**Kick-off: 12 g metal gear analog micro servo**

Our customer is a brand that sells model aircraft and small robot parts online. It needs a position servo for control surfaces and light linkages. Its returns are mostly stripped gears and torn leads, and the goods travel loose in a small padded bag. It expects 300,000 a year. The price is low, one step above the plastic-geared kind, so cost matters a great deal.

**Performance**
- Supply 4.8 to 6 V from the receiver; ordinary 50 Hz servo pulses.
- Stall torque 0.196 N m at 6 V (2 kg on a 10 mm horn), and a third of that for a whole flight.
- 60 degrees in 0.10 s at 6 V, unloaded.
- At least 160 degrees of travel with extended pulses. Turning the horn by hand to its end must not upset the calibration.
- No drive when the pulses stop.

**Fits existing parts**
- Panel cut-out 23.4 x 11.9 mm, two M2 screws 27.8 mm apart.
- At most 17 mm below the panel's top face, 15 mm above it, and 36 mm long over everything.
- Horns with the 15-tooth, 3.9 mm serration and an M2 centre screw.
- Lead of at least 200 mm with the three-pole, 2.54 mm servo plug. It must survive a 10 N tug.

**Mass:** 12 g.

**Use:** outdoors in dust and damp air, never under water. Users crash these, and push and pull on the horn.

**Our shop** makes small moulded and turned parts. Our finest gear hob is module 0.3, and we can't grind bores of one or two millimetres. Assembly is by hand with simple nests and presses, so each piece should go in from one side and only one way round.

---

Heights are measured from the base of the case; x runs from its middle, with the lead at the negative end.

## 1. What the horn asks of the train
The motor is a bought 8 x 10 x 12 mm brushed can: 7.2 ohm, 2.2 mN m per ampere, 24,500 rpm at 6 V. With 0.6 ohm in bridge and lead it stalls at 6 / 7.8 = 0.77 A. Less 0.05 A of idle current, that gives 1.58 mN m.

I count on 0.89 efficiency a stage, or 0.63 over four.
- Torque needs a ratio of at least 0.196 / (0.00158 x 0.63) = 197.
- Speed needs 100 rpm at the horn, so at most 24,500 / 100 = 245.

I choose 31/7 x 32/8 x 32/8 x 30/10 = 212.6. The horn then gets 0.211 N m, which is the load that I size the parts for.

## 2. Fitting four stages into a 23 mm case
With module 0.3 as the finest hob, the wheels are 9.5 to 9.9 mm across and fill the width. Set out on separate axes in a row, the centres alone add up to 5.7 + 3 x 6.0 = 23.7 mm. The heads of the mounting screws leave about 24 mm between them, or 22 mm inside the walls. So the train folds to and fro between two axes 6.0 mm apart: a fixed pin at x = 0 and the output at x = -6. The motor stands at x = 5.7.

The motor stands shaft up. It measures 15.2 mm from its tail to the pinion's tip, so lying beside the position sensor it would need 15.2 + 8.9 = 24.1 mm of length, and the cut-out leaves about 21.6 mm inside the walls. Lying under the sensor it would need a crown wheel, which a hob doesn't cut.

Wheels on the two axes overlap, so they are stacked with 0.35 mm between them. That is more than the 0.25 mm that a gear on the pin can rise.

## 3. Teeth that survive a stall
- The last mesh carries 0.211 / 0.0045 = 47 N. It gets a 2.8 mm face and 25 degree teeth, for their broad root. I estimate 200 MPa at the brass root at stall, still to be tested.
- Pinions of 7 and 8 teeth are shifted outward by 0.55 module against undercutting. Their wheels are shifted inward as much, so the centres stay standard.
- Wheels are brass. Six 1.4 mm holes in each of wheels 1 to 3 save 0.2 g together; at stall the webs between them see about 3 MPa in the third. Pinions 1 to 3 are 42CrMo4 cut from tempered bar: hardening them afterwards would call for grinding their bores. The motor pinion carries only 1.5 N and is brass.
- Wheels 1 to 3 are cut 0.035 mm thin, the other gears 0.015 mm. Play in the fast stages is divided by the ratio before it reaches the horn.

## 4. An output that takes knocks on the horn
The output runs in a stainless bush at 22.8 to 23.8 and a bronze bush in the deck at 13.5 to 14.7. A 4 x 7 x 2 mm ball bearing above would cost more, and would either hang down into the ring where the stop pin runs or make the tower higher. With tooth load and horn load in the same direction the upper bush sees about 60 N, or 60 / (4 x 1) = 15 MPa.

The second gear turns on the output's spindle, which limits that spindle to 1.38 mm. With the two loads opposed, the lower bush pushes back with up to about 26 N, 4.1 mm below the fillet: 26 x 4.1 / 0.258 = about 410 MPa. Brass in one piece with the gear would bend. So a hardened 420 stainless spindle is pressed into a C360 brass gear. Its shoulder stands on the deck bush and leads a push on the horn into the case, past the second gear, which keeps 0.1 mm of end play.

The gear pin is a bought hardened 1.2 mm axle, 12 mm long, held at both ends.

## 5. Keeping angle and end stops in step
A 5 kilohm potentiometer under the deck reads the spindle directly. One flat on the spindle's head fits a D seat in the gear, and a parallel flat on its end fits the wiper, so neither can go in turned. The limits follow in order: the controller stops at 90 degrees each way, a steel pin meets the cover at 100, and the resistance track ends at 105.

## 6. Three shells, with the axes in one moulding
Two shells would need a separate gear plate. With three, the middle one contains the deck and places gear pin, output bush and motor nose together. Their seats are held to +0.03 / -0.045 mm, each within a 0.1 mm position zone.

All three shells are moulded PA6 with about 0.6 degrees of draft. The wall is 0.9 mm in general and about 0.6 mm beside the motor; in our moulding ABS doesn't fill the thin corners. Four thread-forming screws, 1.2 x 17 mm, enter from below. They hold 4.3 mm deep in the top cover at the lead's end and 2.7 mm at the motor's. That cover also carries the 1.5 mm ears, so the side load on the upper bush reaches the panel without crossing a seam. A push on the horn does cross one: it goes into the deck and hangs on the four screws.

## 7. A lead that doesn't tear off the board
A grommet would be one more piece. Instead the 1.2 mm wires leave at 40 degrees between a tongue on the middle shell and a sill in the bottom cover. The jaws are 1.0 mm apart, with a bead on each that bites 0.1 mm further. Closing the case grips the lead. The tongue ends flush with the case to pass the panel, so it is 1.0 mm thick. That is only two fifths as stiff as 1.35 mm, and the grip may suffer.

The board, 11.5 x 9.3 x 0.8 mm, lies between ribs above and ledges below with 0.05 mm of play. It is to carry a controller and an H-bridge, which aren't in the model yet; their layout has to be drawn before release. A full reversal can draw 12 / 7.8 = 1.5 A for a moment. Without pulses the bridge is off.

## Making
- Shells: injection moulded.
- Output gear: turned from bar, D seat and spline broached, teeth hobbed.
- Spindle: cold headed, hardened and ground. Stop pin: cold headed, knurled and hardened.
- Wheels 1 to 3: blanked and pierced from strip, reamed, hobbed.
- Pinions: turned, broached, hobbed. Upper bush: turned and knurled.
- Board: FR4, made in panels. Label: die-cut PET.
- Bought: motor, potentiometer, gear pin, deck bush, screws, wires and plug.

## Assembly and service
1. Press the pinions into their wheels, spindle and stop pin into the output gear, the pinion on to the motor, and the bronze bush into the deck.
2. Lay the top cover upside down; press in upper bush and gear pin.
3. Drop in the output at mid travel, then gears 3, 2 and 1. Grease the teeth.
4. Press on the middle shell.
5. Push in the motor and the centred potentiometer; fix both with silicone.
6. Lay in the board with its wires attached; solder legs and tags. Calibrate, which also stores the motor's sense.
7. Lay the lead over the tongue, fit the bottom cover, drive the screws, stick on the label.

Four screws open the base for work on lead and board. Gears are reached only by pulling the pressed deck off the pin.

## Check against the brief
- **Supply, pulses, no drive without them:** provided for in the circuit; to be tested with the finished controller.
- **Stall torque 0.196 N m:** 0.211 N m at 6 V by calculation, with an assumed efficiency; to be tested.
- **A third for a whole flight:** about 0.27 A, so 0.27² x 7.2 = 0.52 W in the winding. Temperature to be tested.
- **60 degrees in 0.10 s:** 24,500 / 212.6 = 115 rpm, or 0.087 s at full speed. Starting and stopping come on top; to be tested.
- **Travel 160 degrees:** met, 180 driven.
- **Horn turned to its end:** met while the stop seats hold, as the track outlasts the stops by 5 degrees. The seats themselves are open, see below.
- **Panel:** the case is 11.5 mm wide and 23.0 mm long with its flush tongue, so it passes with 23.4 - 23.0 = 0.4 mm to spare in length, and as much in width. A tongue 0.35 mm proud would leave 0.05 mm, and damp nylon can swell by more than that. The fit when damp is to be tested. The ears have 2.2 mm holes 27.8 mm apart for the two M2 screws: met.
- **Below, above, length:** met, 15.0 mm with the screw heads, 12.8 mm and 32 mm.
- **Horn and plug:** met, 15 teeth at 3.9 mm, M2 thread, three poles at 2.54 mm.
- **Lead:** about 215 mm, met. The 10 N tug is to be tested.
- **Mass 12 g:** missed. The pieces come to about 11.4 g and the lead to 3 x 0.23 m x 2.2 g = 1.5 g, together 12.9 g before solder, grease and the parts on the board. To be weighed. Solid wheels and a lead of 250 mm would add another 0.4 g. At least 0.9 g must still go, and the weight of solder, grease and those parts on top. A recess in the output gear, clear of its stop pin, can give part of it; how much its strength allows, and where the rest comes from, has to be worked out.
- **Knocks on the horn, and travel loose in the bag:** to be tested. A pull rests on 0.6 mm of nylon above the upper bush.
- **From one side, one way round:** missed in places. The label goes on from the other side, and spindle and stop pin enter the output gear from opposite sides. The motor also fits half a turn round, which swaps its tags; the controller stores the motor's sense at calibration, so that either way round is right. All four screws are 17 mm long, because two lengths could be mixed up. The motor leaves no room to raise the seats at its own end, so the screws hold 2.7 mm there, where 18 mm ones would hold 3.7 mm; to be tested. Whether the work may be turned over for label and stop pin is a question to our shop.
- **Price and 300,000 a year:** not costed, and the hand work for that number isn't timed; both have to be worked out.

**Still open.** There is no clutch, so repeated stalls will bed in the brass flanks. Stripped gears are what the customer gets back, so a test must count the stalls that the teeth outlast; if they are too few, the output gear needs a harder alloy. Module 0.3 and moulded seats leave an estimated 1.4 degrees of backlash at the horn, up to 2 when the nylon has taken up damp; whether control surfaces allow that is a question to the customer. Shaft and lead exit are unsealed against dust and damp air: a seal for each and a coating for the board have to be worked out. The stop seats are nylon and see about 45 MPa if the motor drives into them, which is why the controller turns back 10 degrees earlier. A hand on the horn still reaches them, and damp PA6 yields at about that stress, so they need more area or a glass-filled grade.

The model that follows doesn't have the rest of the mass saving yet, nor stronger stop seats, seals or the parts on the board. These hold up its release, because they alter the output gear and perhaps the moulds.

design.py (build123d, millimetres) builds the pieces and their assembly, and ends with product, the parts list, where each made piece names the folder of its shop programs. Its other words: bodies: what moves as one, the first standing still; joins: how the copies of a body hold; joints: a tree, each at 0 in the pose drawn; stops: copies that meet at the end of a range; couples: gears, screws, belts and cables; cables: drawn only; order: each copy with the way it comes from, and how far; show: about six seconds of the product at work; stands: false if it is held, hung or bolted down; mounted: what a wall, door or bench holds; yearly: how many are made in a year; spec: the ratings, loads, sizes and flows of such a product; drives: what moves each axis; tools: tool points with their payload; tolerances: datums, sizes and fits that matter, by piece.

FILE: design.py
"""12 g metal gear analog micro servo: 4.8 to 6 V, 0.196 N m, 0.10 s for 60 degrees."""
from math import acos, cos, degrees, prod, radians, sin, tan
from typing import NamedTuple

from build123d import *


# ---- Case. x runs along it from the middle, the lead leaves at -x, heights are from the base.
LENGTH, WIDTH, CORNER_R, EDGE_R = 23, 11.5, 0.6, 0.3
LOWER_SEAM, UPPER_SEAM, SHOULDER, TOWER_TOP = 6.7, 14.7, 20.2, 24
WALL, DRAFT, RIB_DRAFT, INSIDE_R, LEAD_IN = 0.9, 0.6, 0.5, 0.25, 0.15
PLAY, GAP = 0.05, 0.15  # at a face that locates, and at one that must stay clear
CASE_RESIN = "PA6"  # ABS does not fill the thin corners
EAR_SPAN, EAR_T, EAR_R = 32, 1.5, 2
MOUNT_PITCH, MOUNT_D = 27.8, 2.2  # micro servo mount: two M2 screws, panel cut-out 23.4 x 11.9
TOWER_R, LOBE_R = 5.73, 3.2
RING_D, RING_TOP, SHAFT_HOLE_D = 6, 24.4, 4.2
BOSS_D, BOSS_TOP = 2.2, 25
BEVEL_X, BEVEL_H, BEVEL_R = -7.2, 1.7, 1.5
LABEL_X, LABEL_L, LABEL_W, LABEL_T, LABEL_R = 7.6, 5.2, 8.6, 0.1, 0.5
ROOM_X0, ROOM_X1, ROOM_W = -LENGTH / 2 + 1, LENGTH / 2 - WALL, WIDTH - 2 * WALL
DECK, POT_DECK = UPPER_SEAM - WALL, UPPER_SEAM - 1.2  # underside of the gear deck, thicker where it takes the output's thrust
LIP_H, LIP_W, PAD_D, PAD_H = 0.8, 6, 2.4, 0.1  # locating lips and thrust pad
PARTITION_FOOT, PIN_BOSS_D, PIN_BOSS_FOOT = 9.2, 2.6, 11.3
RIB_XS, RIB_Y, RIB_W = (-8.45, -0.85), 4.65, 1  # ribs and ledges that the board lies between
CRUSH_XS, CRUSH_D, CRUSH = (-5.6, -2.4), 1, 0.05  # ribs that grip the potentiometer's sides

# ---- Case screws, from below
SCREW_X, SCREW_Y = 10.2, 4.45
SCREW_D, SCREW_L, SCREW_PITCH, SCREW_THREAD_L = 1.2, 17, 0.4, 5
HEAD_D, HEAD_H, CROSS_L, CROSS_W = 2.3, 0.7, 1.2, 0.3
CLEAR_D, PILOT_D, PILOT_TOP, COLUMN_R = 1.4, 1, SHOULDER - WALL, 1.35
NOTCH_R, NOTCH_MOUTH, LEDGE_R = 1.25, 0.5, 2.05
SEATS = {-SCREW_X: 2, SCREW_X: 0.4}  # height of the heads' seats at each end
SCREWS = [(x, y) for x in SEATS for y in (-SCREW_Y, SCREW_Y)]


# ---- Gear train, 212.6 : 1
BACKLASH, FAST_BACKLASH = 0.015, 0.035  # off each gear's teeth; more off wheels 1 to 3, whose play hardly reaches the horn


class Gear(NamedTuple):
    module: float
    teeth: int
    shift: float
    foot: float  # height of the teeth's lower end in the case
    face: float
    pressure_angle: float = 20
    stub_d: float = 0  # outside diameter, where the teeth are cut short
    backlash: float = BACKLASH

    pitch_r = property(lambda g: g.module * g.teeth / 2)
    tip_r = property(lambda g: g.stub_d / 2 or g.pitch_r + g.module * (g.shift + 1))
    root_r = property(lambda g: g.pitch_r + g.module * (g.shift - 1.25))
    top = property(lambda g: g.foot + g.face)


MODULE = 0.3  # the shop's finest hob; the first three stages would be module 0.2
PIN_END_PLAY, SPINDLE_END_PLAY, OUTPUT_END_PLAY = 0.25, 0.1, 0.2  # of gears 1 and 3, of gear 2, and of the output; all are drawn at their lowest
WHEEL_GAP = 0.35  # between wheels that overlap: more than the lower one can rise
MOTOR_PINION = Gear(MODULE, 7, 0.55, 14.8, 1.4, stub_d=2.92)
WHEEL_1 = Gear(MODULE, 31, -0.55, UPPER_SEAM + GAP, 0.6, backlash=FAST_BACKLASH)
PINION_1 = Gear(MODULE, 8, 0.55, WHEEL_1.top, 1.25, stub_d=3.24)
WHEEL_2 = Gear(MODULE, 32, -0.55, WHEEL_1.top + WHEEL_GAP, 0.6, backlash=FAST_BACKLASH)
PINION_2 = Gear(MODULE, 8, 0.55, WHEEL_2.top, 1.9, stub_d=3.24)
WHEEL_3 = Gear(MODULE, 32, -0.55, WHEEL_2.top + WHEEL_GAP, 1.3, backlash=FAST_BACKLASH)
PINION_3 = Gear(MODULE, 10, 0.2, WHEEL_3.top, 4.5, 25, stub_d=3.66)  # the last stage has 25 degree teeth, for their broad root
OUTPUT_WHEEL = Gear(MODULE, 30, -0.2, PINION_2.top + SPINDLE_END_PLAY, 2.8, 25)  # 200 MPa at the root at stall, 70 at the lasting load
STAGES = [(MOTOR_PINION, WHEEL_1), (PINION_1, WHEEL_2), (PINION_2, WHEEL_3), (PINION_3, OUTPUT_WHEEL)]
RATIO = prod(wheel.teeth / pinion.teeth for pinion, wheel in STAGES)
PIN_X = 0
OUTPUT_X = PIN_X - PINION_3.pitch_r - OUTPUT_WHEEL.pitch_r
MOTOR_X = PIN_X + WHEEL_1.pitch_r + MOTOR_PINION.pitch_r
RUNNING_PLAY, BORE_CHAMFER = 0.02, 0.12  # of every journal in its bore, on the diameter; lead-in of the pinions
PIN_D, PIN_L, PIN_TOP = 1.2, 12, 24.35
PIN_BORE, SPINDLE_BORE = PIN_D + RUNNING_PLAY, 1.4  # of the pinions
SEAT_D, PRESS, KNURL, EDGE = 2, 0.03, 0.05, 0.1  # seats in the wheels, their interference, that of a knurl, broken edges
NYLON_PRESS = 0.04  # of the gear pin and the deck bush in their moulded seats
WEB_R, WEB_HOLES, WEB_HOLE_D = 2.75, 6, 1.4  # holes that lighten wheels 1 to 3
SEAT_BAND, SEAT_ZONE = [-0.045, 0.03], 0.1  # limits and position zone of the moulded seats that set the gears' centres
SEAT_FOOT_1, SEAT_FOOT_2, SEAT_FOOT_3 = UPPER_SEAM + PAD_H, UPPER_SEAM, PINION_1.top  # lower ends of the pinions
WHEEL_ROOM_R, OUTPUT_ROOM_R, PINION_ROOM_R = 5.12, 4.98, 2.2
CEILING = PINION_3.top + PIN_END_PLAY  # of tower and lobe

# ---- Output
SPLINE_TEETH, SPLINE_D, SPLINE_FOOT, SPLINE_TOP = 15, 3.9, 25, 27.5  # 15-tooth micro servo serration, 3.9 across
SPLINE_ROOT_D, GROOVE_ANGLE, GROOVE_LAND = 3.3, 90, 0.14
SPLINE_CHAMFER, NECK_D, NECK_FOOT = 0.3, 3.25, 24.45
HORN_SCREW_D, HORN_SCREW_PITCH, HORN_THREAD_L = 2, 0.4, 4.5  # M2 horn screw
BUSH_BORE, BUSH_D, BUSH_KNURL_D, BUSH_L = 4, 5, 5.08, 1
JOURNAL_D, HUB_D, HUB_TOP = BUSH_BORE - RUNNING_PLAY, 4.4, CEILING - OUTPUT_END_PLAY
DECK_BUSH_BORE, DECK_BUSH_D, DECK_BUSH_L = 1, 3, 1.2  # the output's lower bearing; its top face takes a push on the horn
SPINDLE_D, SPINDLE_END_D, SPINDLE_FOOT = SPINDLE_BORE - RUNNING_PLAY, DECK_BUSH_BORE - RUNNING_PLAY, 10.3
SPINDLE_HEAD_D, SPINDLE_HEAD_L, SPINDLE_FILLET = SEAT_D + 0.02, 2.6, 0.2  # a lighter press, for leaded brass
SEAT_FLAT, HEAD_FLAT, END_FLAT = 0.82, 0.83, 0.3  # from the axis: the flats that clock the wiper to the stop pin
END_FLAT_L, END_CHAMFER = 1.9, 0.25  # the point reaches in past the flat and leads it into the rotor
STOP_D, STOP_L, STOP_HEAD_D, STOP_R, STOP_LUG_X = 1.2, 2.4, 1.8, 3.15, 2.6
STOP_HEAD_H = HUB_TOP - EDGE - OUTPUT_WHEEL.top
TRAVEL, STOP_ANGLE, TRACK_ANGLE = 90, 100, 105  # each way from the middle: the controller's limit, the stops, the potentiometer's track

# ---- Motor, potentiometer and board
MOTOR_D, MOTOR_FLATS, MOTOR_L, MOTOR_SHAFT_D, MOTOR_KNURL_D = 10, 8, 12, 1, 1.015
VOLTS, MOTOR_OHMS, LINE_OHMS = 6, 7.2, 0.6  # winding; bridge and lead together
NOSE_D, NOSE_H, TAIL_D, TAIL_H = 4, 0.6, 3, 0.75
TAG_Y, TAG_L, TAG_T, TAG_H = 3.5, 1, 0.2, 0.6
POT_W, POT_BACK, POT_FRONT, POT_H, POT_BORE = 9, 4.35, 4.55, 3.4, 1.2
SPIGOT_D, SPIGOT_L, POT_TOP = 2.2, 0.5, POT_DECK - 0.6
ROTOR_D, ROTOR_H, ROTOR_FOOT, ROTOR_FLAT = 3.4, 2, POT_TOP - POT_H + 0.4, END_FLAT - RUNNING_PLAY  # snug on the spindle's flat
UNIT_PLAY = 0.02  # between the parts of a bought unit
LEG_PITCH, LEG_W, LEG_T, LEG_OUT = 1.75, 0.5, 0.25, 0.5
BOARD_X0, BOARD_X1, BOARD_W, BOARD_T, BOARD_R = -10.3, 1.2, 9.3, 0.8, 0.5
BOARD_Z, BOARD_NOTCH_R = LOWER_SEAM - BOARD_T, COLUMN_R + 0.2
ROW_X, LEAD_X, LEAD_PITCH, HOLE_D = 0, -8.8, 1.5, 0.7
POT_HOLES = [(ROW_X, k * LEG_PITCH) for k in (-1, 0, 1)]
MOTOR_HOLES = [(ROW_X, k * TAG_Y) for k in (-1, 1)]
LEAD_HOLES = [(LEAD_X, k * LEAD_PITCH) for k in (-1, 0, 1)]  # signal, supply, ground

# ---- Lead and plug
WIRE_D, MOTOR_WIRE_D, MOTOR_WIRE_BEND = 1.2, 0.6, 2.8
SLOT_W, TONGUE_W = 4.2, 4.1
EXIT_Z, EXIT_SLOPE, PINCH = 1.75, 40, 1  # the lead's middle at the end face, its slope, the gap that grips it
SILL_X0, SILL_X1, NOSE_R = -10.65, -9.4, 0.2  # ends of the jaw under the lead, and the radius that the lead bends over
BEAD_R, BEAD_H, SILL_BEAD_X, TONGUE_BEAD_X = 0.3, 0.1, -10.1, -11.1  # staggered beads that bite the insulation
PLUG_L, PLUG_W, PLUG_T, PLUG_PITCH = 14, 8, 2.7, 2.54  # JR servo plug, for 0.64 square pins
COLLAR_L, COLLAR_H, PLUG_BEVEL = 5, 0.15, 0.6
CELL, CELL_L, CELL_MOUTH, PIN_MOUTH = 2, 13, 2.2, 1
WINDOW_X, WINDOW_L, WINDOW_W, LANCE_L, LANCE_W = 8, 5, 1.8, 3, 1.2
CONTACT_L, CONTACT_W, CRIMP_L = 11.5, 1.9, 4.5

LEAN, LIFT = 35, 6.6
POSE = Pos(0, 0, LIFT) * Rot(0, LEAN, 0)
PLUG_PLACE = Location((-15.7, 25, -7.7), (-41, -57.5, 113))
# Middle (x, y, z) and radius of the coil at each half turn
COIL = [(-9.7, -0.4, -4.1, 6.5), (-11.6, 0.8, -5.8, 6.1), (-12.6, 3.7, -5.4, 6.2), (-11.3, 4.5, -6.9, 6.8), (-12.3, 7.4, -6.2, 7.1),
        (-11.8, 9.8, -5.5, 7.3), (-10.9, 12.6, -5.3, 6.8), (-9.7, 15.5, -5.4, 6.3),
        (-8.5, 18.3, -5.7, 5.7), (-7.9, 20, -5.5, 6), (-7.3, 21.9, -5.5, 6)]
COIL_EIGHTHS = 37  # of a turn; then the ribbon is split, and its wires cross over to the plug
SPLIT = [[(-2.3, 20, -4.6), (-6.6, 20.5, -0.7), (-12.7, 22.2, -1.3)],
         [(-2.5, 21.2, -4.6), (-7.8, 21.4, -1.4), (-13.8, 22.7, -3.6)],
         [(-2.2, 22.4, -5.6), (-5.3, 22.6, -2.1), (-11.1, 22.3, -3.3)]]

ON_FLOOR = (Align.CENTER, Align.CENTER, Align.MIN)
HANGING = (Align.CENTER, Align.CENTER, Align.MAX)


def level(z):
    return Plane.XY.offset(z)


def polar(r, angle):
    return r * cos(radians(angle)), r * sin(radians(angle))


def gear_outline(gear):
    """Involute teeth, the first one on +x."""
    pressure = radians(gear.pressure_angle)
    base_r = gear.pitch_r * cos(pressure)
    thickness = gear.module * (radians(90) + 2 * gear.shift * tan(pressure)) - gear.backlash

    def flank_point(r, side):
        roll = acos(min(base_r / r, 1))
        return polar(r, side * degrees(thickness / (2 * gear.pitch_r) + tan(pressure) - pressure - tan(roll) + roll))

    start = max(base_r, gear.root_r)
    radii = [start, (start + gear.tip_r) / 2, gear.tip_r]
    with BuildSketch() as tooth:
        with BuildLine():
            right = Spline(*[flank_point(r, -1) for r in radii])
            left = Spline(*[flank_point(r, 1) for r in radii])
            ThreePointArc(right @ 1, (gear.tip_r, 0), left @ 1)
            Polyline(left @ 0, (left @ 0) * 0.8, (right @ 0) * 0.8, right @ 0)
        make_face()
    with BuildSketch() as outline:
        Circle(gear.root_r)
        with PolarLocations(0, gear.teeth):
            add(tooth.sketch)
    return outline.sketch


def room_outline(x0, x1, round_motor=False):
    """The inside of the case between x0 and x1, less the columns round the screws and, if asked, the wall round the motor."""
    with BuildSketch() as room:
        with Locations(((x0 + x1) / 2, 0)):
            Rectangle(x1 - x0, ROOM_W)
        with Locations(*SCREWS):
            Circle(COLUMN_R, mode=Mode.SUBTRACT)
        if round_motor:
            add(Pos(MOTOR_X, 0) * motor_outline(WALL + PLAY), mode=Mode.SUBTRACT)
        fillet(room.vertices(), INSIDE_R + LEAD_IN)
    return room.sketch


def pocket(outline, mouth, floor):
    """What a drafted core with a rounded end leaves between two heights."""
    with BuildPart() as core:
        extrude(level(mouth) * outline, floor - mouth, dir=(0, 0, 1))
        draft(core.faces().filter_by(Plane.XY, reverse=True), level(mouth), DRAFT if floor > mouth else -DRAFT)
        fillet(core.edges().group_by(Axis.Z)[-1 if floor > mouth else 0], INSIDE_R)
    return core.part


def screw_holes(diameter):
    with BuildSketch() as holes:
        with Locations(*SCREWS):
            Circle(diameter / 2)
    return holes.sketch


def motor_outline(gap=0.0):
    with BuildSketch() as can:
        Circle(MOTOR_D / 2 + gap)
        Rectangle(MOTOR_FLATS + 2 * gap, 2 * MOTOR_D, mode=Mode.INTERSECT)
    return can.sketch


def board_ribs():
    with BuildSketch() as ribs:
        with Locations(*[(x, side * RIB_Y) for x in RIB_XS for side in (-1, 1)]):
            Rectangle(RIB_W, RIB_W)
    return ribs.sketch


def exit_height(x, above):
    """Height at x of a face that runs beside the lead in its slot, so far above the lead's middle."""
    return EXIT_Z + (x + LENGTH / 2) * tan(radians(EXIT_SLOPE)) + above / cos(radians(EXIT_SLOPE))


def bevel_height(x):
    return BEVEL_H * (BEVEL_X - x) / (BEVEL_X + LENGTH / 2)


def tongue_outline():
    """The jaw over the lead, seen from the side: a rounded tip, a slope and a bead."""
    outer, lean = -LENGTH / 2, (LOWER_SEAM - EXIT_Z) * tan(radians(DRAFT))
    with BuildSketch() as tongue:
        Polygon((ROOM_X0, LOWER_SEAM), (outer, LOWER_SEAM), *[(x, exit_height(x, PINCH / 2)) for x in (outer + lean, ROOM_X0 - lean)], align=None)
        fillet(tongue.vertices().sort_by(Axis.Y)[:2], NOSE_R)
        with Locations((TONGUE_BEAD_X, exit_height(TONGUE_BEAD_X, PINCH / 2 + BEAD_R - BEAD_H))):
            Circle(BEAD_R)
    return tongue.sketch


def make_top_cover():
    with BuildPart() as cover:
        with BuildSketch(level(UPPER_SEAM)):
            RectangleRounded(LENGTH, WIDTH, CORNER_R)
        extrude(amount=SHOULDER - UPPER_SEAM, taper=DRAFT)
        fillet(cover.edges().group_by(Axis.Z)[-1], EDGE_R)
        with BuildSketch(level(UPPER_SEAM)):  # ears
            RectangleRounded(EAR_SPAN, WIDTH, EAR_R)
        extrude(amount=EAR_T, taper=DRAFT)
        with BuildSketch(level(UPPER_SEAM)):  # tower over the output gear, lobe over the last pinion
            with Locations((OUTPUT_X, 0)):
                Circle(TOWER_R)
        extrude(amount=TOWER_TOP - UPPER_SEAM, taper=DRAFT)
        with BuildSketch(level(SHOULDER)):
            with Locations((PIN_X, 0)):
                Circle(LOBE_R)
        extrude(amount=TOWER_TOP - SHOULDER, taper=DRAFT)
        fillet(cover.faces().sort_by(Axis.Z)[-1].edges(), EDGE_R)
        for x, diameter, top in ((OUTPUT_X, RING_D, RING_TOP), (PIN_X, BOSS_D, BOSS_TOP)):
            with BuildSketch(level(TOWER_TOP)):
                with Locations((x, 0)):
                    Circle(diameter / 2)
            extrude(amount=top - TOWER_TOP, taper=DRAFT)
            fillet(cover.edges().group_by(Axis.Z)[-1], EDGE_R)

        # Gear room, eased round the wheels and carried up into tower and lobe
        add(pocket(room_outline(OUTPUT_X, ROOM_X1), UPPER_SEAM, SHOULDER - WALL), mode=Mode.SUBTRACT)
        for x, radius, top in ((OUTPUT_X, WHEEL_ROOM_R, WHEEL_2.top + WHEEL_GAP + GAP), (PIN_X, WHEEL_ROOM_R, WHEEL_3.top + WHEEL_GAP + GAP),
                               (OUTPUT_X, OUTPUT_ROOM_R, CEILING), (PIN_X, PINION_ROOM_R, CEILING)):
            with BuildSketch(level(UPPER_SEAM)):
                with Locations((x, 0)):
                    Circle(radius)
            extrude(amount=top - UPPER_SEAM, taper=DRAFT, mode=Mode.SUBTRACT)
        seat_x = -polar(STOP_R, STOP_ANGLE)[0]
        with BuildSketch(level(CEILING)):  # two lugs, each with a seat for the stop pin's head
            with Locations((OUTPUT_X + seat_x + GAP, 0)):
                Rectangle(STOP_LUG_X - seat_x, 2 * OUTPUT_ROOM_R, align=(Align.MIN, Align.CENTER))
                Rectangle(STOP_LUG_X - seat_x, JOURNAL_D, align=(Align.MIN, Align.CENTER), mode=Mode.SUBTRACT)
            with Locations((OUTPUT_X, 0)):
                Circle(OUTPUT_ROOM_R, mode=Mode.INTERSECT)
                Circle(BUSH_D / 2 + LEAD_IN, mode=Mode.SUBTRACT)
                with Locations(*[polar(-STOP_R, side * STOP_ANGLE) for side in (-1, 1)]):
                    Circle(STOP_HEAD_D / 2, mode=Mode.SUBTRACT)
        extrude(amount=OUTPUT_WHEEL.top + OUTPUT_END_PLAY + EDGE - CEILING)

        with Locations(Location((OUTPUT_X, 0, CEILING), (180, 0, 0))):
            CounterSinkHole(BUSH_D / 2, BUSH_D / 2 + LEAD_IN, BUSH_L, 90)
            Hole(SHAFT_HOLE_D / 2, RING_TOP - CEILING)
        with Locations(Location((PIN_X, 0, CEILING), (180, 0, 0))):
            CounterSinkHole((PIN_D - NYLON_PRESS) / 2, PIN_D / 2 + EDGE, PIN_TOP - CEILING, 90)
        extrude(level(UPPER_SEAM) * screw_holes(PILOT_D), PILOT_TOP - UPPER_SEAM, taper=DRAFT, mode=Mode.SUBTRACT)
        with Locations(*[(x, y, UPPER_SEAM) for x, y in SCREWS]):
            Cone(PILOT_D / 2 + LEAD_IN, PILOT_D / 2 - LEAD_IN, 2 * LEAD_IN, align=ON_FLOOR, mode=Mode.SUBTRACT)
        with Locations(level(UPPER_SEAM + EAR_T)), GridLocations(MOUNT_PITCH, 0, 2, 1):
            Hole(MOUNT_D / 2, EAR_T)
    return cover.part


def make_middle_shell():
    with BuildPart() as shell:
        with BuildSketch(level(LOWER_SEAM)):
            RectangleRounded(LENGTH, WIDTH, CORNER_R)
        extrude(amount=UPPER_SEAM - LOWER_SEAM, taper=DRAFT)

        # Pockets for potentiometer and motor, with a partition that carries the gear pin
        add(pocket(room_outline(ROOM_X0, MOTOR_X - 2 * WALL, round_motor=True), LOWER_SEAM, POT_DECK), mode=Mode.SUBTRACT)
        add(pocket(room_outline(ROOM_X0, MOTOR_X), LOWER_SEAM, PARTITION_FOOT), mode=Mode.SUBTRACT)
        add(pocket(Pos(MOTOR_X, 0) * motor_outline(GAP), LOWER_SEAM, DECK), mode=Mode.SUBTRACT)
        with BuildSketch(level(POT_DECK)):
            with Locations((PIN_X, 0)):
                Circle(PIN_BOSS_D / 2)
        extrude(amount=PIN_BOSS_FOOT - POT_DECK, taper=DRAFT)
        with BuildSketch(level(POT_DECK)):  # boss under the deck bush, which the potentiometer stops on
            with Locations((OUTPUT_X, 0)):
                Circle(DECK_BUSH_D / 2 + WALL)
        extrude(amount=POT_TOP - POT_DECK, taper=DRAFT)
        with BuildSketch(level(POT_DECK)):  # ribs that stand on the board, and crush ribs that grip the potentiometer
            add(board_ribs())
            with Locations(*[(x, side * (POT_W / 2 + CRUSH_D / 2 - CRUSH)) for x in CRUSH_XS for side in (-1, 1)]):
                Circle(CRUSH_D / 2)
        extrude(amount=LOWER_SEAM - POT_DECK, taper=RIB_DRAFT)

        # Lips that locate the covers, and the first gear's thrust pad
        with BuildSketch(level(UPPER_SEAM)):
            with Locations((OUTPUT_X, 0)):
                Circle(WHEEL_ROOM_R - PLAY)
                Circle(WHEEL_ROOM_R - PLAY - WALL, mode=Mode.SUBTRACT)
                Rectangle(WIDTH, WIDTH, align=(Align.MIN, Align.CENTER), mode=Mode.SUBTRACT)
            with Locations((ROOM_X1 - PLAY - WALL / 2, 0)):
                Rectangle(WALL, LIP_W)
            with Locations((MOTOR_X + 1, 0)), GridLocations(0, ROOM_W - 2 * PLAY - WALL, 1, 2):
                Rectangle(LIP_W / 2, WALL)
        extrude(amount=LIP_H)
        chamfer(shell.edges().group_by(Axis.Z)[-1], LEAD_IN)
        with BuildSketch(level(LOWER_SEAM)):
            with Locations((ROOM_X1 - PLAY, 0)):
                Rectangle(ROOM_X1 - MOTOR_X - MOTOR_FLATS / 2 - 3 * PLAY, LIP_W, align=(Align.MAX, Align.CENTER))
        extrude(amount=-LIP_H)
        chamfer(shell.edges().group_by(Axis.Z)[0], LEAD_IN)
        with Locations((PIN_X, 0, UPPER_SEAM)):
            Cylinder(PAD_D / 2, PAD_H, align=ON_FLOOR)

        # Tongue that closes the bottom cover's slot and pinches the lead
        with BuildPart():
            with BuildSketch(level(LOWER_SEAM)):
                Rectangle(2 * LENGTH, TONGUE_W)
            extrude(amount=-LOWER_SEAM, taper=DRAFT)
            extrude(Plane.XZ * tongue_outline(), TONGUE_W, both=True, mode=Mode.INTERSECT)

        for x, z, top, diameter in ((MOTOR_X, DECK, UPPER_SEAM, NOSE_D), (OUTPUT_X, POT_TOP, POT_DECK, SPIGOT_D)):
            with Locations(Location((x, 0, z), (180, 0, 0))):
                CounterSinkHole(diameter / 2, diameter / 2 + LEAD_IN, top - z, 90)
        with Locations((OUTPUT_X, 0, UPPER_SEAM)):
            CounterSinkHole((DECK_BUSH_D - NYLON_PRESS) / 2, DECK_BUSH_D / 2 + EDGE, DECK_BUSH_L, 90)
        with Locations((PIN_X, 0, UPPER_SEAM + PAD_H)):
            CounterSinkHole((PIN_D - NYLON_PRESS) / 2, PIN_D / 2 + EDGE, UPPER_SEAM + PAD_H - (PIN_TOP - PIN_L - PIN_END_PLAY), 90)
        extrude(level(LOWER_SEAM) * screw_holes(CLEAR_D), UPPER_SEAM - LOWER_SEAM, mode=Mode.SUBTRACT)
    return shell.part


def bottom_skin():
    with BuildPart() as skin:
        with BuildSketch(level(LOWER_SEAM)):
            RectangleRounded(LENGTH, WIDTH, CORNER_R)
        extrude(amount=-LOWER_SEAM, taper=DRAFT)
        with BuildSketch(Plane.XZ):  # bevel under the lead
            Polygon((-LENGTH / 2, 0), (BEVEL_X, 0), (-LENGTH / 2, BEVEL_H), align=None)
        extrude(amount=WIDTH, both=True, mode=Mode.SUBTRACT)
        fillet(skin.faces().sort_by(Axis.Z)[0].edges().sort_by(Axis.X)[0], BEVEL_R)
    return skin.part


def sill_outline():
    """The jaw under the lead, seen from the side: a blunt, rounded nose, a slope and a bead."""
    with BuildSketch() as sill:
        Polygon((SILL_X0 - EDGE / 2, 0), (SILL_X1 + EDGE / 2, 0), *[(x, exit_height(x, -PINCH / 2)) for x in (SILL_X1, SILL_X0)], align=None)
        fillet(sill.vertices().sort_by(Axis.Y)[-2:], NOSE_R)
        with Locations((SILL_BEAD_X, exit_height(SILL_BEAD_X, BEAD_H - BEAD_R - PINCH / 2))):
            Circle(BEAD_R)
    return sill.sketch


def lead_slot():
    """The way through the bottom cover's end wall, over the sill."""
    inner, outer = SILL_BEAD_X + BEAD_R, -LENGTH / 2 - 1
    with BuildPart() as slot:
        with BuildSketch(level(LOWER_SEAM)):
            with Locations(((inner + outer) / 2, 0)):
                Rectangle(inner - outer, SLOT_W)
        extrude(amount=-LOWER_SEAM, taper=DRAFT)
        extrude(Plane.XZ * sill_outline(), SLOT_W, both=True, mode=Mode.SUBTRACT)
    return slot.part


def make_bottom_cover():
    with BuildPart() as cover:
        add(bottom_skin())
        # The room, its floor following the bevel, with the sill and ledges for the board
        with BuildPart(mode=Mode.SUBTRACT):
            add(pocket(room_outline(ROOM_X0, ROOM_X1), LOWER_SEAM, WALL))
            add(pocket(Pos(MOTOR_X, 0) * motor_outline(GAP), LOWER_SEAM, WALL))
            with BuildSketch(Plane.XZ):
                Polygon((ROOM_X0, WALL), (BEVEL_X + 0.2, WALL), (ROOM_X0, bevel_height(ROOM_X0 - 0.2) + WALL), align=None)
            extrude(amount=WIDTH, both=True, mode=Mode.SUBTRACT)
            extrude(Plane.XZ * sill_outline(), SCREW_Y, both=True, mode=Mode.SUBTRACT)
            with BuildSketch(level(WALL)):
                add(board_ribs())
                with Locations(*SCREWS[:2]):
                    Circle(LEDGE_R)
            extrude(amount=BOARD_Z - PLAY - WALL, taper=DRAFT, mode=Mode.SUBTRACT)
        add(lead_slot(), mode=Mode.SUBTRACT)

        for x, y in SCREWS:  # open corner notches for the screw heads
            with BuildSketch():
                with Locations((x, y)):
                    Circle(NOTCH_R)
                with Locations((x * (1 + (NOTCH_R - NOTCH_MOUTH) / SCREW_X), y * (1 + (NOTCH_R - NOTCH_MOUTH) / SCREW_Y))):
                    Rectangle(2 * NOTCH_R, 2 * NOTCH_R)
            extrude(amount=SEATS[x], mode=Mode.SUBTRACT)
        extrude(level(LOWER_SEAM) * screw_holes(CLEAR_D), -LOWER_SEAM, mode=Mode.SUBTRACT)
    return cover.part


def output_profile():
    """The output gear's blank as (radius, z) from the wheel's underside to the tip of the spline."""
    points = [(OUTPUT_WHEEL.tip_r, OUTPUT_WHEEL.foot), (OUTPUT_WHEEL.tip_r, OUTPUT_WHEEL.top), (HUB_D / 2, OUTPUT_WHEEL.top), (HUB_D / 2, HUB_TOP),
              (JOURNAL_D / 2, HUB_TOP), (JOURNAL_D / 2, NECK_FOOT - EDGE), (JOURNAL_D / 2 - EDGE, NECK_FOOT), (NECK_D / 2, NECK_FOOT),
              (NECK_D / 2, SPLINE_FOOT), (SPLINE_D / 2 - EDGE, SPLINE_FOOT), (SPLINE_D / 2, SPLINE_FOOT + EDGE),
              (SPLINE_D / 2, SPLINE_TOP - SPLINE_CHAMFER), (SPLINE_D / 2 - SPLINE_CHAMFER, SPLINE_TOP)]
    return [(r, z - OUTPUT_WHEEL.foot) for r, z in points]


def spline_groove():
    """Corners of the V groove on +x, drawn on a little past the crests."""
    root, mouth = SPLINE_ROOT_D / 2, SPLINE_D / 2 + RUNNING_PLAY
    half = GROOVE_LAND / 2 + (mouth - root) * tan(radians(GROOVE_ANGLE / 2))
    return [(mouth, -half), (root, -GROOVE_LAND / 2), (root, GROOVE_LAND / 2), (mouth, half)]


def d_outline(diameter, flat):
    """A circle with one flat, which faces -x: the side of the stop pin."""
    with BuildSketch() as outline:
        Circle(diameter / 2)
        with Locations((-flat, 0)):
            Rectangle(diameter, diameter, align=(Align.MAX, Align.CENTER), mode=Mode.SUBTRACT)
    return outline.sketch


def make_output_gear():
    height = SPLINE_TOP - OUTPUT_WHEEL.foot
    with BuildPart() as gear:
        with BuildSketch(Plane.XZ):
            Polygon((0, OUTPUT_WHEEL.face), *output_profile()[2:], (0, height), align=None)
        revolve(axis=Axis.Z)
        extrude(gear_outline(OUTPUT_WHEEL), OUTPUT_WHEEL.face)
        with BuildSketch(level(height)):
            with PolarLocations(0, SPLINE_TEETH):
                Polygon(*spline_groove()[::-1], align=None)
        extrude(amount=SPLINE_FOOT - SPLINE_TOP, mode=Mode.SUBTRACT)
        with Locations((0, 0, height)):
            Hole((HORN_SCREW_D - HORN_SCREW_PITCH) / 2, height)
            Hole(HORN_SCREW_D / 2, HORN_THREAD_L)
        extrude(d_outline(SEAT_D, SEAT_FLAT), SPINDLE_HEAD_L, mode=Mode.SUBTRACT)  # takes the spindle one way only
        Cone(SEAT_D / 2 + EDGE, SEAT_FLAT - EDGE, SEAT_D / 2 - SEAT_FLAT + 2 * EDGE, align=ON_FLOOR, mode=Mode.SUBTRACT)
        with Locations((-STOP_R, 0, OUTPUT_WHEEL.face)):
            Hole(STOP_D / 2, OUTPUT_WHEEL.face)
    return gear.part


def make_output_spindle():
    """z = 0 is the underside of the head that is pressed into the output gear. The shoulder stands on the deck bush, so gear 2 takes no thrust."""
    shoulder, tip = UPPER_SEAM - OUTPUT_WHEEL.foot, SPINDLE_FOOT - OUTPUT_WHEEL.foot
    with BuildPart() as spindle:
        Cylinder(SPINDLE_HEAD_D / 2, SPINDLE_HEAD_L, align=ON_FLOOR)
        chamfer(spindle.edges().group_by(Axis.Z)[-1], EDGE)
        Cylinder(SPINDLE_D / 2, -shoulder, align=HANGING)
        fillet(spindle.edges().filter_by(GeomType.CIRCLE).group_by(Axis.Z)[1].sort_by(SortBy.RADIUS)[0], SPINDLE_FILLET)
        Cylinder(SPINDLE_END_D / 2, -tip, align=HANGING)
        chamfer(spindle.edges().group_by(Axis.Z)[0], END_CHAMFER)
        for flat, z0, z1 in ((HEAD_FLAT, shoulder, SPINDLE_HEAD_L), (END_FLAT, tip, tip + END_FLAT_L)):
            with Locations((-flat, 0, z0)):
                Box(SEAT_D, 2 * SEAT_D, z1 - z0, align=(Align.MAX, Align.CENTER, Align.MIN), mode=Mode.SUBTRACT)
    return spindle.part


def wheel(gear):
    with BuildPart() as disc:
        extrude(gear_outline(gear), gear.face)
        Hole(SEAT_D / 2)
        with PolarLocations(WEB_R, WEB_HOLES):
            Hole(WEB_HOLE_D / 2)
    return disc.part


def pinion(gear, seat_foot, bore):
    """z = 0 is the shoulder that the wheel is pressed against. The upper end goes on to its axle first."""
    with BuildPart() as stub:
        extrude(gear_outline(gear), gear.face)
        Cylinder((SEAT_D + PRESS) / 2, gear.foot - seat_foot, align=HANGING)
        chamfer(stub.edges().group_by(Axis.Z)[0], EDGE / 2)
        with Locations((0, 0, gear.face)):
            CounterSinkHole(bore / 2, bore / 2 + BORE_CHAMFER, gear.top - seat_foot, 90)
    return stub.part


def make_wheel_1():
    return wheel(WHEEL_1)


def make_wheel_2():
    return wheel(WHEEL_2)


def make_wheel_3():
    return wheel(WHEEL_3)


def make_pinion_1():
    return pinion(PINION_1, SEAT_FOOT_1, PIN_BORE)


def make_pinion_2():
    return pinion(PINION_2, SEAT_FOOT_2, SPINDLE_BORE)


def make_pinion_3():
    return pinion(PINION_3, SEAT_FOOT_3, PIN_BORE)


def make_motor_pinion():
    with BuildPart() as stub:
        extrude(gear_outline(MOTOR_PINION), MOTOR_PINION.face)
        Hole(MOTOR_SHAFT_D / 2)
    return stub.part


def make_bush():
    with BuildPart() as bush:
        Cylinder(BUSH_KNURL_D / 2, BUSH_L, align=ON_FLOOR)  # knurled
        Hole(BUSH_BORE / 2)
    return bush.part


def make_stop_pin():
    """z = 0 is the underside of the head."""
    with BuildPart() as pin:
        Cylinder(STOP_HEAD_D / 2, STOP_HEAD_H, align=ON_FLOOR)
        Cylinder((STOP_D + KNURL) / 2, STOP_L, align=HANGING)  # knurled
        chamfer(pin.edges().group_by(Axis.Z)[0], EDGE)
    return pin.part


def make_label():
    with BuildPart() as label:
        with BuildSketch():
            RectangleRounded(LABEL_L, LABEL_W, LABEL_R)
        extrude(amount=LABEL_T)
    return label.part


def board_outline():
    with BuildSketch() as outline:
        with Locations(((BOARD_X0 + BOARD_X1) / 2, 0)):
            Rectangle(BOARD_X1 - BOARD_X0, BOARD_W)
        with Locations(*SCREWS):
            Circle(BOARD_NOTCH_R, mode=Mode.SUBTRACT)
        fillet(outline.vertices(), BOARD_R)
    return outline.sketch


def make_control_board():
    with BuildPart() as board:
        extrude(board_outline(), BOARD_T)
        with Locations(*POT_HOLES, *MOTOR_HOLES, *LEAD_HOLES):
            Hole(HOLE_D / 2)
    return board.part


# ---- Bought parts
def make_motor():
    """z = 0 is the front face of the can."""
    with BuildPart() as motor:
        extrude(motor_outline(), -MOTOR_L)
        fillet(motor.edges().group_by(Axis.Z)[-1], EDGE_R)
        Cylinder(NOSE_D / 2, NOSE_H, align=ON_FLOOR)
        with Locations((0, 0, -MOTOR_L)):
            Cylinder(TAIL_D / 2, TAIL_H, align=HANGING)
            with GridLocations(0, 2 * TAG_Y, 1, 2):
                Box(TAG_L, TAG_T, TAG_H, align=HANGING)
        with Locations((0, 0, NOSE_H)):
            Hole(MOTOR_SHAFT_D / 2 + UNIT_PLAY, NOSE_H + MOTOR_L)
    return motor.part


def make_motor_shaft():
    with BuildPart() as shaft:
        with Locations((0, 0, PLAY - MOTOR_L)):
            Cylinder(MOTOR_SHAFT_D / 2, MOTOR_PINION.foot - DECK + MOTOR_L - PLAY, align=ON_FLOOR)
        with Locations((0, 0, MOTOR_PINION.foot - DECK)):  # knurled end
            Cylinder(MOTOR_KNURL_D / 2, MOTOR_PINION.face, align=ON_FLOOR)
        chamfer(shaft.edges().group_by(Axis.Z)[-1], EDGE)
    return shaft.part


def make_potentiometer():
    """z = 0 is the face that lies against the deck's boss. The bore passes clear through its body."""
    leg_x, leg_foot = ROW_X - OUTPUT_X, BOARD_Z - LEG_OUT - POT_TOP
    with BuildPart() as pot:
        with BuildSketch():
            Circle(POT_W / 2)
            Rectangle(POT_FRONT, POT_W, align=(Align.MIN, Align.CENTER))
            with Locations(((POT_FRONT - POT_BACK) / 2, 0)):
                Rectangle(POT_FRONT + POT_BACK, POT_W, mode=Mode.INTERSECT)
        extrude(amount=-POT_H)
        fillet(pot.edges().group_by(Axis.Z)[-1], EDGE_R)
        Cylinder(SPIGOT_D / 2, SPIGOT_L, align=ON_FLOOR)
        with Locations(*[(0, y, -POT_H) for _, y in POT_HOLES]):
            with Locations((POT_FRONT, 0, 0)):
                Box(leg_x - POT_FRONT, LEG_W, LEG_T, align=(Align.MIN, Align.CENTER, Align.MIN))
            with Locations((leg_x, 0, LEG_T)):
                Box(LEG_T, LEG_W, LEG_T - POT_H - leg_foot, align=HANGING)
        Hole(POT_BORE / 2)
        with Locations((0, 0, ROTOR_FOOT - POT_TOP - UNIT_PLAY)):
            Cylinder(ROTOR_D / 2 + UNIT_PLAY, ROTOR_H + 2 * UNIT_PLAY, align=ON_FLOOR, mode=Mode.SUBTRACT)
    return pot.part


def make_potentiometer_rotor():
    """The wiper is at the middle of its track when the flat faces away from the legs."""
    with BuildPart() as rotor:
        Cylinder(ROTOR_D / 2, ROTOR_H, align=ON_FLOOR)
        extrude(d_outline(DECK_BUSH_BORE, ROTOR_FLAT), ROTOR_H, mode=Mode.SUBTRACT)
        with Locations((0, 0, ROTOR_H)):
            Cone(ROTOR_FLAT - EDGE, POT_BORE / 2, POT_BORE / 2, align=HANGING, mode=Mode.SUBTRACT)
    return rotor.part


def make_gear_pin():
    with BuildPart() as pin:
        Cylinder(PIN_D / 2, PIN_L, align=ON_FLOOR)
        chamfer(pin.edges().filter_by(GeomType.CIRCLE), EDGE)
    return pin.part


def make_deck_bush():
    with BuildPart() as bush:
        Cylinder(DECK_BUSH_D / 2, DECK_BUSH_L, align=ON_FLOOR)
        chamfer(bush.edges().filter_by(GeomType.CIRCLE), EDGE)
        Hole(DECK_BUSH_BORE / 2)
    return bush.part


def make_case_screw():
    with BuildPart() as body:
        Cylinder(HEAD_D / 2, HEAD_H, align=ON_FLOOR)
        fillet(body.edges().group_by(Axis.Z)[-1], HEAD_H / 2)
        with BuildSketch(level(HEAD_H)):
            Rectangle(CROSS_L, CROSS_W)
            Rectangle(CROSS_W, CROSS_L)
        extrude(amount=-HEAD_H * 0.7, mode=Mode.SUBTRACT)
        Cylinder(SCREW_D / 2, SCREW_L, align=HANGING)
        chamfer(body.edges().group_by(Axis.Z)[0], SCREW_PITCH / 2)
    return body.part


def make_plug_housing():
    """x runs from the back, where the wires enter, to the tip."""
    with BuildPart() as plug:
        Box(PLUG_L, PLUG_W, PLUG_T - 2 * COLLAR_H, align=(Align.MIN, Align.CENTER, Align.CENTER))
        chamfer(plug.edges().filter_by(Axis.X).group_by(Axis.Z)[-1], PLUG_BEVEL)
        Box(COLLAR_L, PLUG_W, PLUG_T, align=(Align.MIN, Align.CENTER, Align.CENTER))  # the collar stands proud of both faces
        chamfer(plug.edges().filter_by(Axis.X).group_by(Axis.Z)[-1], COLLAR_H)
        for size, radius, depth in ((CELL_MOUTH, EDGE, CELL_L - CONTACT_L), (CELL, CELL / 4, CELL_L), (PIN_MOUTH, EDGE, PLUG_L)):
            with BuildSketch(Plane.YZ):
                with GridLocations(PLUG_PITCH, 0, 3, 1):
                    RectangleRounded(size, size, radius)
            extrude(amount=depth, mode=Mode.SUBTRACT)
        with BuildSketch(level(-PLUG_T / 2)):  # a lance over each contact
            with Locations((WINDOW_X, 0)), GridLocations(0, PLUG_PITCH, 1, 3):
                Rectangle(WINDOW_L, WINDOW_W)
                with Locations(((LANCE_L - WINDOW_L) / 2, 0)):
                    Rectangle(LANCE_L, LANCE_W, mode=Mode.SUBTRACT)
        extrude(amount=PLUG_T / 2, mode=Mode.SUBTRACT)
    return plug.part


def make_plug_contact():
    with BuildPart() as contact:
        with BuildSketch(Plane.YZ):
            RectangleRounded(CONTACT_W, CONTACT_W, CELL / 4)
            Circle(WIRE_D / 2, mode=Mode.SUBTRACT)
        extrude(amount=CONTACT_L)
        with Locations((CRIMP_L, 0, 0)):  # open between crimp and socket
            Box(LANCE_L, CELL, CELL, align=(Align.MIN, Align.CENTER, Align.MAX), mode=Mode.SUBTRACT)
    return contact.part


def on_axis(x, z, turn=0):
    return POSE * Location((x, 0, z), (0, 0, turn))


def meshed(x, gear):
    """A pinion's place: half a tooth round, so that a gap faces its wheel's tooth."""
    return on_axis(x, gear.foot, 180 + 180 / gear.teeth)


def at(*point):
    return list((POSE * Pos(*point)).position)


def way(*direction):
    return list(Vector(*direction).normalized().rotate(Axis.Y, LEAN))

if __name__ == "__main__":
    case_screw, contact = make_case_screw(), make_plug_contact()
    assembly = Compound(children=[
        POSE * make_middle_shell(),  # Middle shell-1
        POSE * make_top_cover(),  # Top cover-1
        POSE * make_bottom_cover(),  # Bottom cover-1
        *[POSE * Location((x, y, SEATS[x]), (180, 0, 0)) * case_screw for x, y in SCREWS],  # Case screw
        on_axis(LABEL_X, SHOULDER) * make_label(),  # Label-1
        on_axis(OUTPUT_X, CEILING) * make_bush(),  # Bush-1
        on_axis(OUTPUT_X, OUTPUT_WHEEL.foot) * make_output_gear(),  # Output gear-1
        on_axis(OUTPUT_X, OUTPUT_WHEEL.foot) * make_output_spindle(),  # Output spindle-1
        on_axis(OUTPUT_X - STOP_R, OUTPUT_WHEEL.top) * make_stop_pin(),  # Stop pin-1
        on_axis(OUTPUT_X, UPPER_SEAM - DECK_BUSH_L) * make_deck_bush(),  # Deck bush-1
        on_axis(PIN_X, PIN_TOP - PIN_L) * make_gear_pin(),  # Gear pin-1
        on_axis(PIN_X, WHEEL_1.foot) * make_wheel_1(),  # First wheel-1
        meshed(PIN_X, PINION_1) * make_pinion_1(),  # First pinion-1
        on_axis(OUTPUT_X, WHEEL_2.foot) * make_wheel_2(),  # Second wheel-1
        meshed(OUTPUT_X, PINION_2) * make_pinion_2(),  # Second pinion-1
        on_axis(PIN_X, WHEEL_3.foot) * make_wheel_3(),  # Third wheel-1
        meshed(PIN_X, PINION_3) * make_pinion_3(),  # Third pinion-1
        on_axis(MOTOR_X, DECK) * make_motor(),  # Motor-1
        on_axis(MOTOR_X, DECK) * make_motor_shaft(),  # Motor shaft-1
        meshed(MOTOR_X, MOTOR_PINION) * make_motor_pinion(),  # Motor pinion-1
        on_axis(OUTPUT_X, POT_TOP) * make_potentiometer(),  # Potentiometer-1
        on_axis(OUTPUT_X, ROTOR_FOOT) * make_potentiometer_rotor(),  # Potentiometer rotor-1
        on_axis(0, BOARD_Z) * make_control_board(),  # Control board-1
        POSE * PLUG_PLACE * make_plug_housing(),  # Plug housing-1
        *[POSE * PLUG_PLACE * Pos(CELL_L - CONTACT_L, k * PLUG_PITCH, 0) * contact for k in (-1, 0, 1)],  # Plug contact
    ])


def coil_point(turns, across):
    """A point of one wire so many turns into the coil; across is its place in the ribbon."""
    k = min(int(2 * turns), len(COIL) - 2)
    x, y, z, radius = (a + (b - a) * (2 * turns - k) for a, b in zip(COIL[k], COIL[k + 1]))
    up, out = polar(radius, 360 * turns)
    return Vector(x - out, y + across, z + up)


def lead_wire(k, colour):
    """From its hole in the board, out through the slot, round the coil and into its contact."""
    side = k - 1
    across, outward = side * WIRE_D, (-cos(radians(EXIT_SLOPE)), 0, -sin(radians(EXIT_SLOPE)))
    points = [((*LEAD_HOLES[k], BOARD_Z), (0, 0, -1)), *[((x, across, exit_height(x, 0)), outward) for x in (SILL_BEAD_X, TONGUE_BEAD_X)]]
    for turns in (eighths / 8 for eighths in range(2, COIL_EIGHTHS + 1)):
        points.append((coil_point(turns, across), coil_point(turns + 0.02, across) - coil_point(turns - 0.02, across)))
    mouth, crimp = ((PLUG_PLACE * Pos(x, side * PLUG_PITCH, 0)).position for x in (0, CELL_L - CONTACT_L + 1))
    split = [points[-1][0], *map(Vector, SPLIT[k]), mouth]
    points += [(here, (here - last).normalized() + (ahead - here).normalized()) for last, here, ahead in zip(split, split[1:], split[2:])]
    points += [(mouth, crimp - mouth), (crimp, crimp - mouth)]
    return {"d": WIRE_D, "finish": f"{colour} plastic", "through": [["case", at(*p), way(*d)] for p, d in points]}


def motor_wire(k, colour):
    """From a motor tag along the floor and up into the board."""
    (x, y), z = MOTOR_HOLES[k], DECK - MOTOR_L - TAG_H + TAG_T
    points = [((MOTOR_X - TAG_L / 2, y, z), (-1, 0, 0)), ((x + MOTOR_WIRE_BEND, y, z), (-1, 0, 0)),
              ((x, y, z + MOTOR_WIRE_BEND), (0, 0, 1)), ((x, y, BOARD_Z), (0, 0, 1))]
    return {"d": MOTOR_WIRE_D, "finish": f"{colour} plastic", "through": [["case", at(*p), way(*d)] for p, d in points]}


def made(name, material, finish):
    return {name: {"folder": name.lower().replace(" ", "_"), "material": material, "finish": finish}}


def bought_screw(length, grams):
    return {"bought": f"thread-forming pan head screw {SCREW_D} x {length}, cross recess, nickel plated", "material": "steel", "finish": "nickel", "grams": grams,
            "threads": [{"male": True, "d": SCREW_D, "pitch": -SCREW_PITCH, "from": [0, 0, SCREW_THREAD_L - length], "to": [0, 0, -length]}]}


def hinge(name, x, gear, **more):
    return {"name": name, "type": "hinge", "on": "case", "moves": name, "at": at(x, 0, gear.foot), "axis": UP, **more}


def axle_seats(pin, *others):
    """A shell's seats, each (x, z, diameter), are placed from the gear pin's."""
    rims = [[x, diameter / 2, z] for x, z, diameter in (pin, *others)]
    return {"datums": [[PIN_X, WIDTH / 2 - EDGE_R, UPPER_SEAM], *rims[:2]],
            "features": [{"at": rim, "size": SEAT_BAND, "position": SEAT_ZONE} for rim in rims]}


def put(*copies, side, travel):
    return {"put": list(copies), "from": side, "travel": travel}


def pressed(name, outer, inner):
    return {"group": name, "steps": [{"put": [outer]}, put(inner, side=UP, travel=5)]}


UP, DOWN = way(0, 0, 1), way(0, 0, -1)
MOTOR = f"brushed DC motor, flat can 10 x 8 x 12, 6 V, {MOTOR_OHMS} ohm, 24500 rpm, 1.72 mN m and 0.83 A at stall, knurled 1 mm shaft"
POTENTIOMETER = f"servo potentiometer 9 mm, 5k linear, {2 * TRACK_ANGLE} degrees, endless hollow rotor for a 1 mm D shaft"
PLUG = "JR servo plug, 3 pole, 2.54 pitch, 3 A, with crimp sockets"
STALL_TORQUE = 0.196
TORQUE_PER_AMP, IDLE_AMPS, STAGE_EFFICIENCY = 0.0022, 0.05, 0.89  # teeth and bores together, in plain grease
STALL_AMPS = VOLTS / (MOTOR_OHMS + LINE_OHMS)
PEAK_TORQUE = round((STALL_AMPS - IDLE_AMPS) * TORQUE_PER_AMP * RATIO * STAGE_EFFICIENCY ** len(STAGES), 3)  # 0.211, and 0.166 at 4.8 V
HORN_R = 10

product = {
    "name": "12 g metal gear analog micro servo",
    "yearly": 300000,
    "pieces": {
        **made("Top cover", CASE_RESIN, "black plastic"),
        **made("Middle shell", CASE_RESIN, "black plastic"),
        **made("Bottom cover", CASE_RESIN, "black plastic"),
        **made("Label", "PET", "#d8d4d0 plastic"),
        **made("Output gear", "brass C360", "brass"),
        **made("Output spindle", "stainless steel 420", "steel"),
        **made("First wheel", "brass C260", "brass"),
        **made("Second wheel", "brass C260", "brass"),
        **made("Third wheel", "brass C260", "brass"),
        **made("First pinion", "alloy steel 42CrMo4", "steel"),
        **made("Second pinion", "alloy steel 42CrMo4", "steel"),
        **made("Third pinion", "alloy steel 42CrMo4", "steel"),
        **made("Motor pinion", "brass C360", "brass"),
        **made("Bush", "stainless steel 303", "steel"),
        **made("Stop pin", "bolt steel 23MnB4", "steel"),
        **made("Control board", "FR4", "green plastic"),
        "Motor": {"bought": MOTOR, "material": "steel, nickel plated", "finish": "nickel", "grams": 3.2},
        "Motor shaft": {"bought": MOTOR, "material": "stainless steel", "finish": "steel", "grams": 0.1},
        "Potentiometer": {"bought": POTENTIOMETER, "material": "PBT", "finish": "#d9772b plastic", "grams": 0.5},
        "Potentiometer rotor": {"bought": POTENTIOMETER, "material": "acetal (POM)", "finish": "white plastic", "grams": 0.05},
        "Gear pin": {"bought": "hardened and ground axle pin 1.2 x 12, bearing steel", "material": "hardened steel", "finish": "steel", "grams": 0.11},
        "Deck bush": {"bought": f"oiled sintered bronze bush {DECK_BUSH_BORE} x {DECK_BUSH_D} x {DECK_BUSH_L}, as for micro motors", "material": "sintered bronze", "finish": "bronze", "grams": 0.05},
        "Case screw": bought_screw(SCREW_L, 0.17),
        "Plug housing": {"bought": PLUG, "material": "PA6", "finish": "black plastic", "grams": 0.17},
        "Plug contact": {"bought": PLUG, "material": "phosphor bronze", "finish": "gold", "grams": 0.08},
    },
    "bodies": {
        "case": ["Middle shell-1"],
        "output": ["Output gear-1", "Output spindle-1", "Stop pin-1", "Potentiometer rotor-1"],
        "third gear": ["Third wheel-1", "Third pinion-1"],
        "second gear": ["Second wheel-1", "Second pinion-1"],
        "first gear": ["First wheel-1", "First pinion-1"],
        "rotor": ["Motor shaft-1", "Motor pinion-1"],
    },
    "joins": [
        ["First pinion-1", "First wheel-1", "press"],
        ["Second pinion-1", "Second wheel-1", "press"],
        ["Third pinion-1", "Third wheel-1", "press"],
        ["Motor pinion-1", "Motor shaft-1", "press"],
        ["Output spindle-1", "Output gear-1", "press"],
        ["Stop pin-1", "Output gear-1", "press"],
        ["Bush-1", "Top cover-1", "press"],
        ["Gear pin-1", "Top cover-1", "press"],
        ["Deck bush-1", "Middle shell-1", "press"],
        ["Motor-1", "Middle shell-1", "glue"],  # a dab of silicone
        ["Potentiometer-1", "Middle shell-1", "press"],  # between four crush ribs
        ["Potentiometer-1", "Middle shell-1", "glue"],  # a dab of the motor's silicone beside each pair of ribs
        ["Potentiometer-1", "Control board-1", "solder"],
        ["Label-1", "Top cover-1", "glue"],
    ],
    "joints": [
        hinge("output", OUTPUT_X, OUTPUT_WHEEL, range=[-TRAVEL, TRAVEL]),
        hinge("third gear", PIN_X, WHEEL_3),
        hinge("second gear", OUTPUT_X, WHEEL_2),
        hinge("first gear", PIN_X, WHEEL_1),
        hinge("rotor", MOTOR_X, MOTOR_PINION),
    ],
    "stops": [{"joint": "output", "at": end, "between": ["Stop pin-1", "Top cover-1"]} for end in (-STOP_ANGLE, STOP_ANGLE)],
    "couples": [
        {"follows": "third gear", "drive": "output", "ratio": -OUTPUT_WHEEL.teeth / PINION_3.teeth, "between": ["Third pinion-1", "Output gear-1"]},
        {"follows": "second gear", "drive": "third gear", "ratio": -WHEEL_3.teeth / PINION_2.teeth, "between": ["Second pinion-1", "Third wheel-1"]},
        {"follows": "first gear", "drive": "second gear", "ratio": -WHEEL_2.teeth / PINION_1.teeth, "between": ["First pinion-1", "Second wheel-1"]},
        {"follows": "rotor", "drive": "first gear", "ratio": -WHEEL_1.teeth / MOTOR_PINION.teeth, "between": ["Motor pinion-1", "First wheel-1"]},
    ],
    "tolerances": {
        "Middle shell": axle_seats((PIN_X, DECK, PIN_D - NYLON_PRESS), (OUTPUT_X, UPPER_SEAM - DECK_BUSH_L / 2, DECK_BUSH_D - NYLON_PRESS), (MOTOR_X, DECK + NOSE_H / 2, NOSE_D)),
        "Top cover": axle_seats((PIN_X, CEILING + BUSH_L / 2, PIN_D - NYLON_PRESS), (OUTPUT_X, CEILING + BUSH_L / 2, BUSH_D)),
    },
    "drives": [{"joint": "output", "by": ["Motor-1", "Motor shaft-1"], "rated": 0.065, "peak": PEAK_TORQUE, "speed": 600, "brake": False}],
    "tools": [{"on": "Output gear-1", "at": at(OUTPUT_X, HORN_R, SPLINE_TOP), "payload_kg": 2}],  # the stall load; a third of it may stay on
    # Rails: VCC, 4.8 to 6 V from the receiver on the red and brown wires, 0.2 A moving, 0.77 A at stall and 1.5 A on a reversal at full speed; VREG, 3.3 V and 5 mA from U2.
    # Command: pulses of 0.5 to 2.5 ms at 50 Hz on the yellow wire to the controller U1. Without them the motor gets no current; there is no brake or stop button.
    # Motor: H-bridge Q1, Q2, Q4 and Q5 (20 V and 2.3 A at least) through the red and black wires. Potentiometer: on VREG, its wiper to U1, through its three legs in the board.
    "cables": [lead_wire(0, "#f0b810"), lead_wire(1, "#d9402a"), lead_wire(2, "#4a2c24"), motor_wire(0, "red"), motor_wire(1, "black")],
    "order": [
        {"put": ["Top cover-1"]},  # upside down in a nest, so that each gear drops on to an axle that stands already
        put("Bush-1", side=DOWN, travel=10),
        put("Gear pin-1", side=DOWN, travel=11),
        {"group": "output", "steps": [{"put": ["Output gear-1"]}, put("Output spindle-1", side=DOWN, travel=4), put("Stop pin-1", side=UP, travel=10)]},
        put("@output", side=DOWN, travel=17),  # at mid travel, the stop pin toward the lead's end
        pressed("third gear", "Third wheel-1", "Third pinion-1"),
        put("@third gear", side=DOWN, travel=14),
        pressed("second gear", "Second wheel-1", "Second pinion-1"),
        put("@second gear", side=DOWN, travel=10),
        pressed("first gear", "First wheel-1", "First pinion-1"),
        put("@first gear", side=DOWN, travel=8),
        {"group": "middle", "steps": [{"put": ["Middle shell-1"]}, put("Deck bush-1", side=UP, travel=4)]},
        put("@middle", side=DOWN, travel=7),
        {"group": "motor", "steps": [{"put": ["Motor-1", "Motor shaft-1"]}, put("Motor pinion-1", side=UP, travel=4)]},
        put("@motor", side=DOWN, travel=16),
        put("Potentiometer-1", "Potentiometer rotor-1", side=DOWN, travel=13),  # comes with its rotor at the middle; the tower backs the spindle
        put("Control board-1", side=DOWN, travel=8),  # with lead and motor wires already on it; it lies on its ribs while legs and tags are soldered
        put("Bottom cover-1", side=DOWN, travel=8),
        put("Case screw-1", "Case screw-2", "Case screw-3", "Case screw-4", side=DOWN, travel=20),
        put("Label-1", side=UP, travel=8),
        put("Plug housing-1", "Plug contact-1", "Plug contact-2", "Plug contact-3", side=[0, 0, 1], travel=10),  # comes crimped on the lead
    ],
    "show": [{"move": {"output": angle}, "seconds": 1.2} for angle in (72, -72, 36, -36, 0)],
    "stands": False,
    "mounted": ["Top cover-1"],
    "spec": {"grams": 12, "volts": VOLTS, "watts": round(VOLTS * STALL_AMPS, 1), "loads": [{"joint": "output", "newton_metres": STALL_TORQUE}]},
}
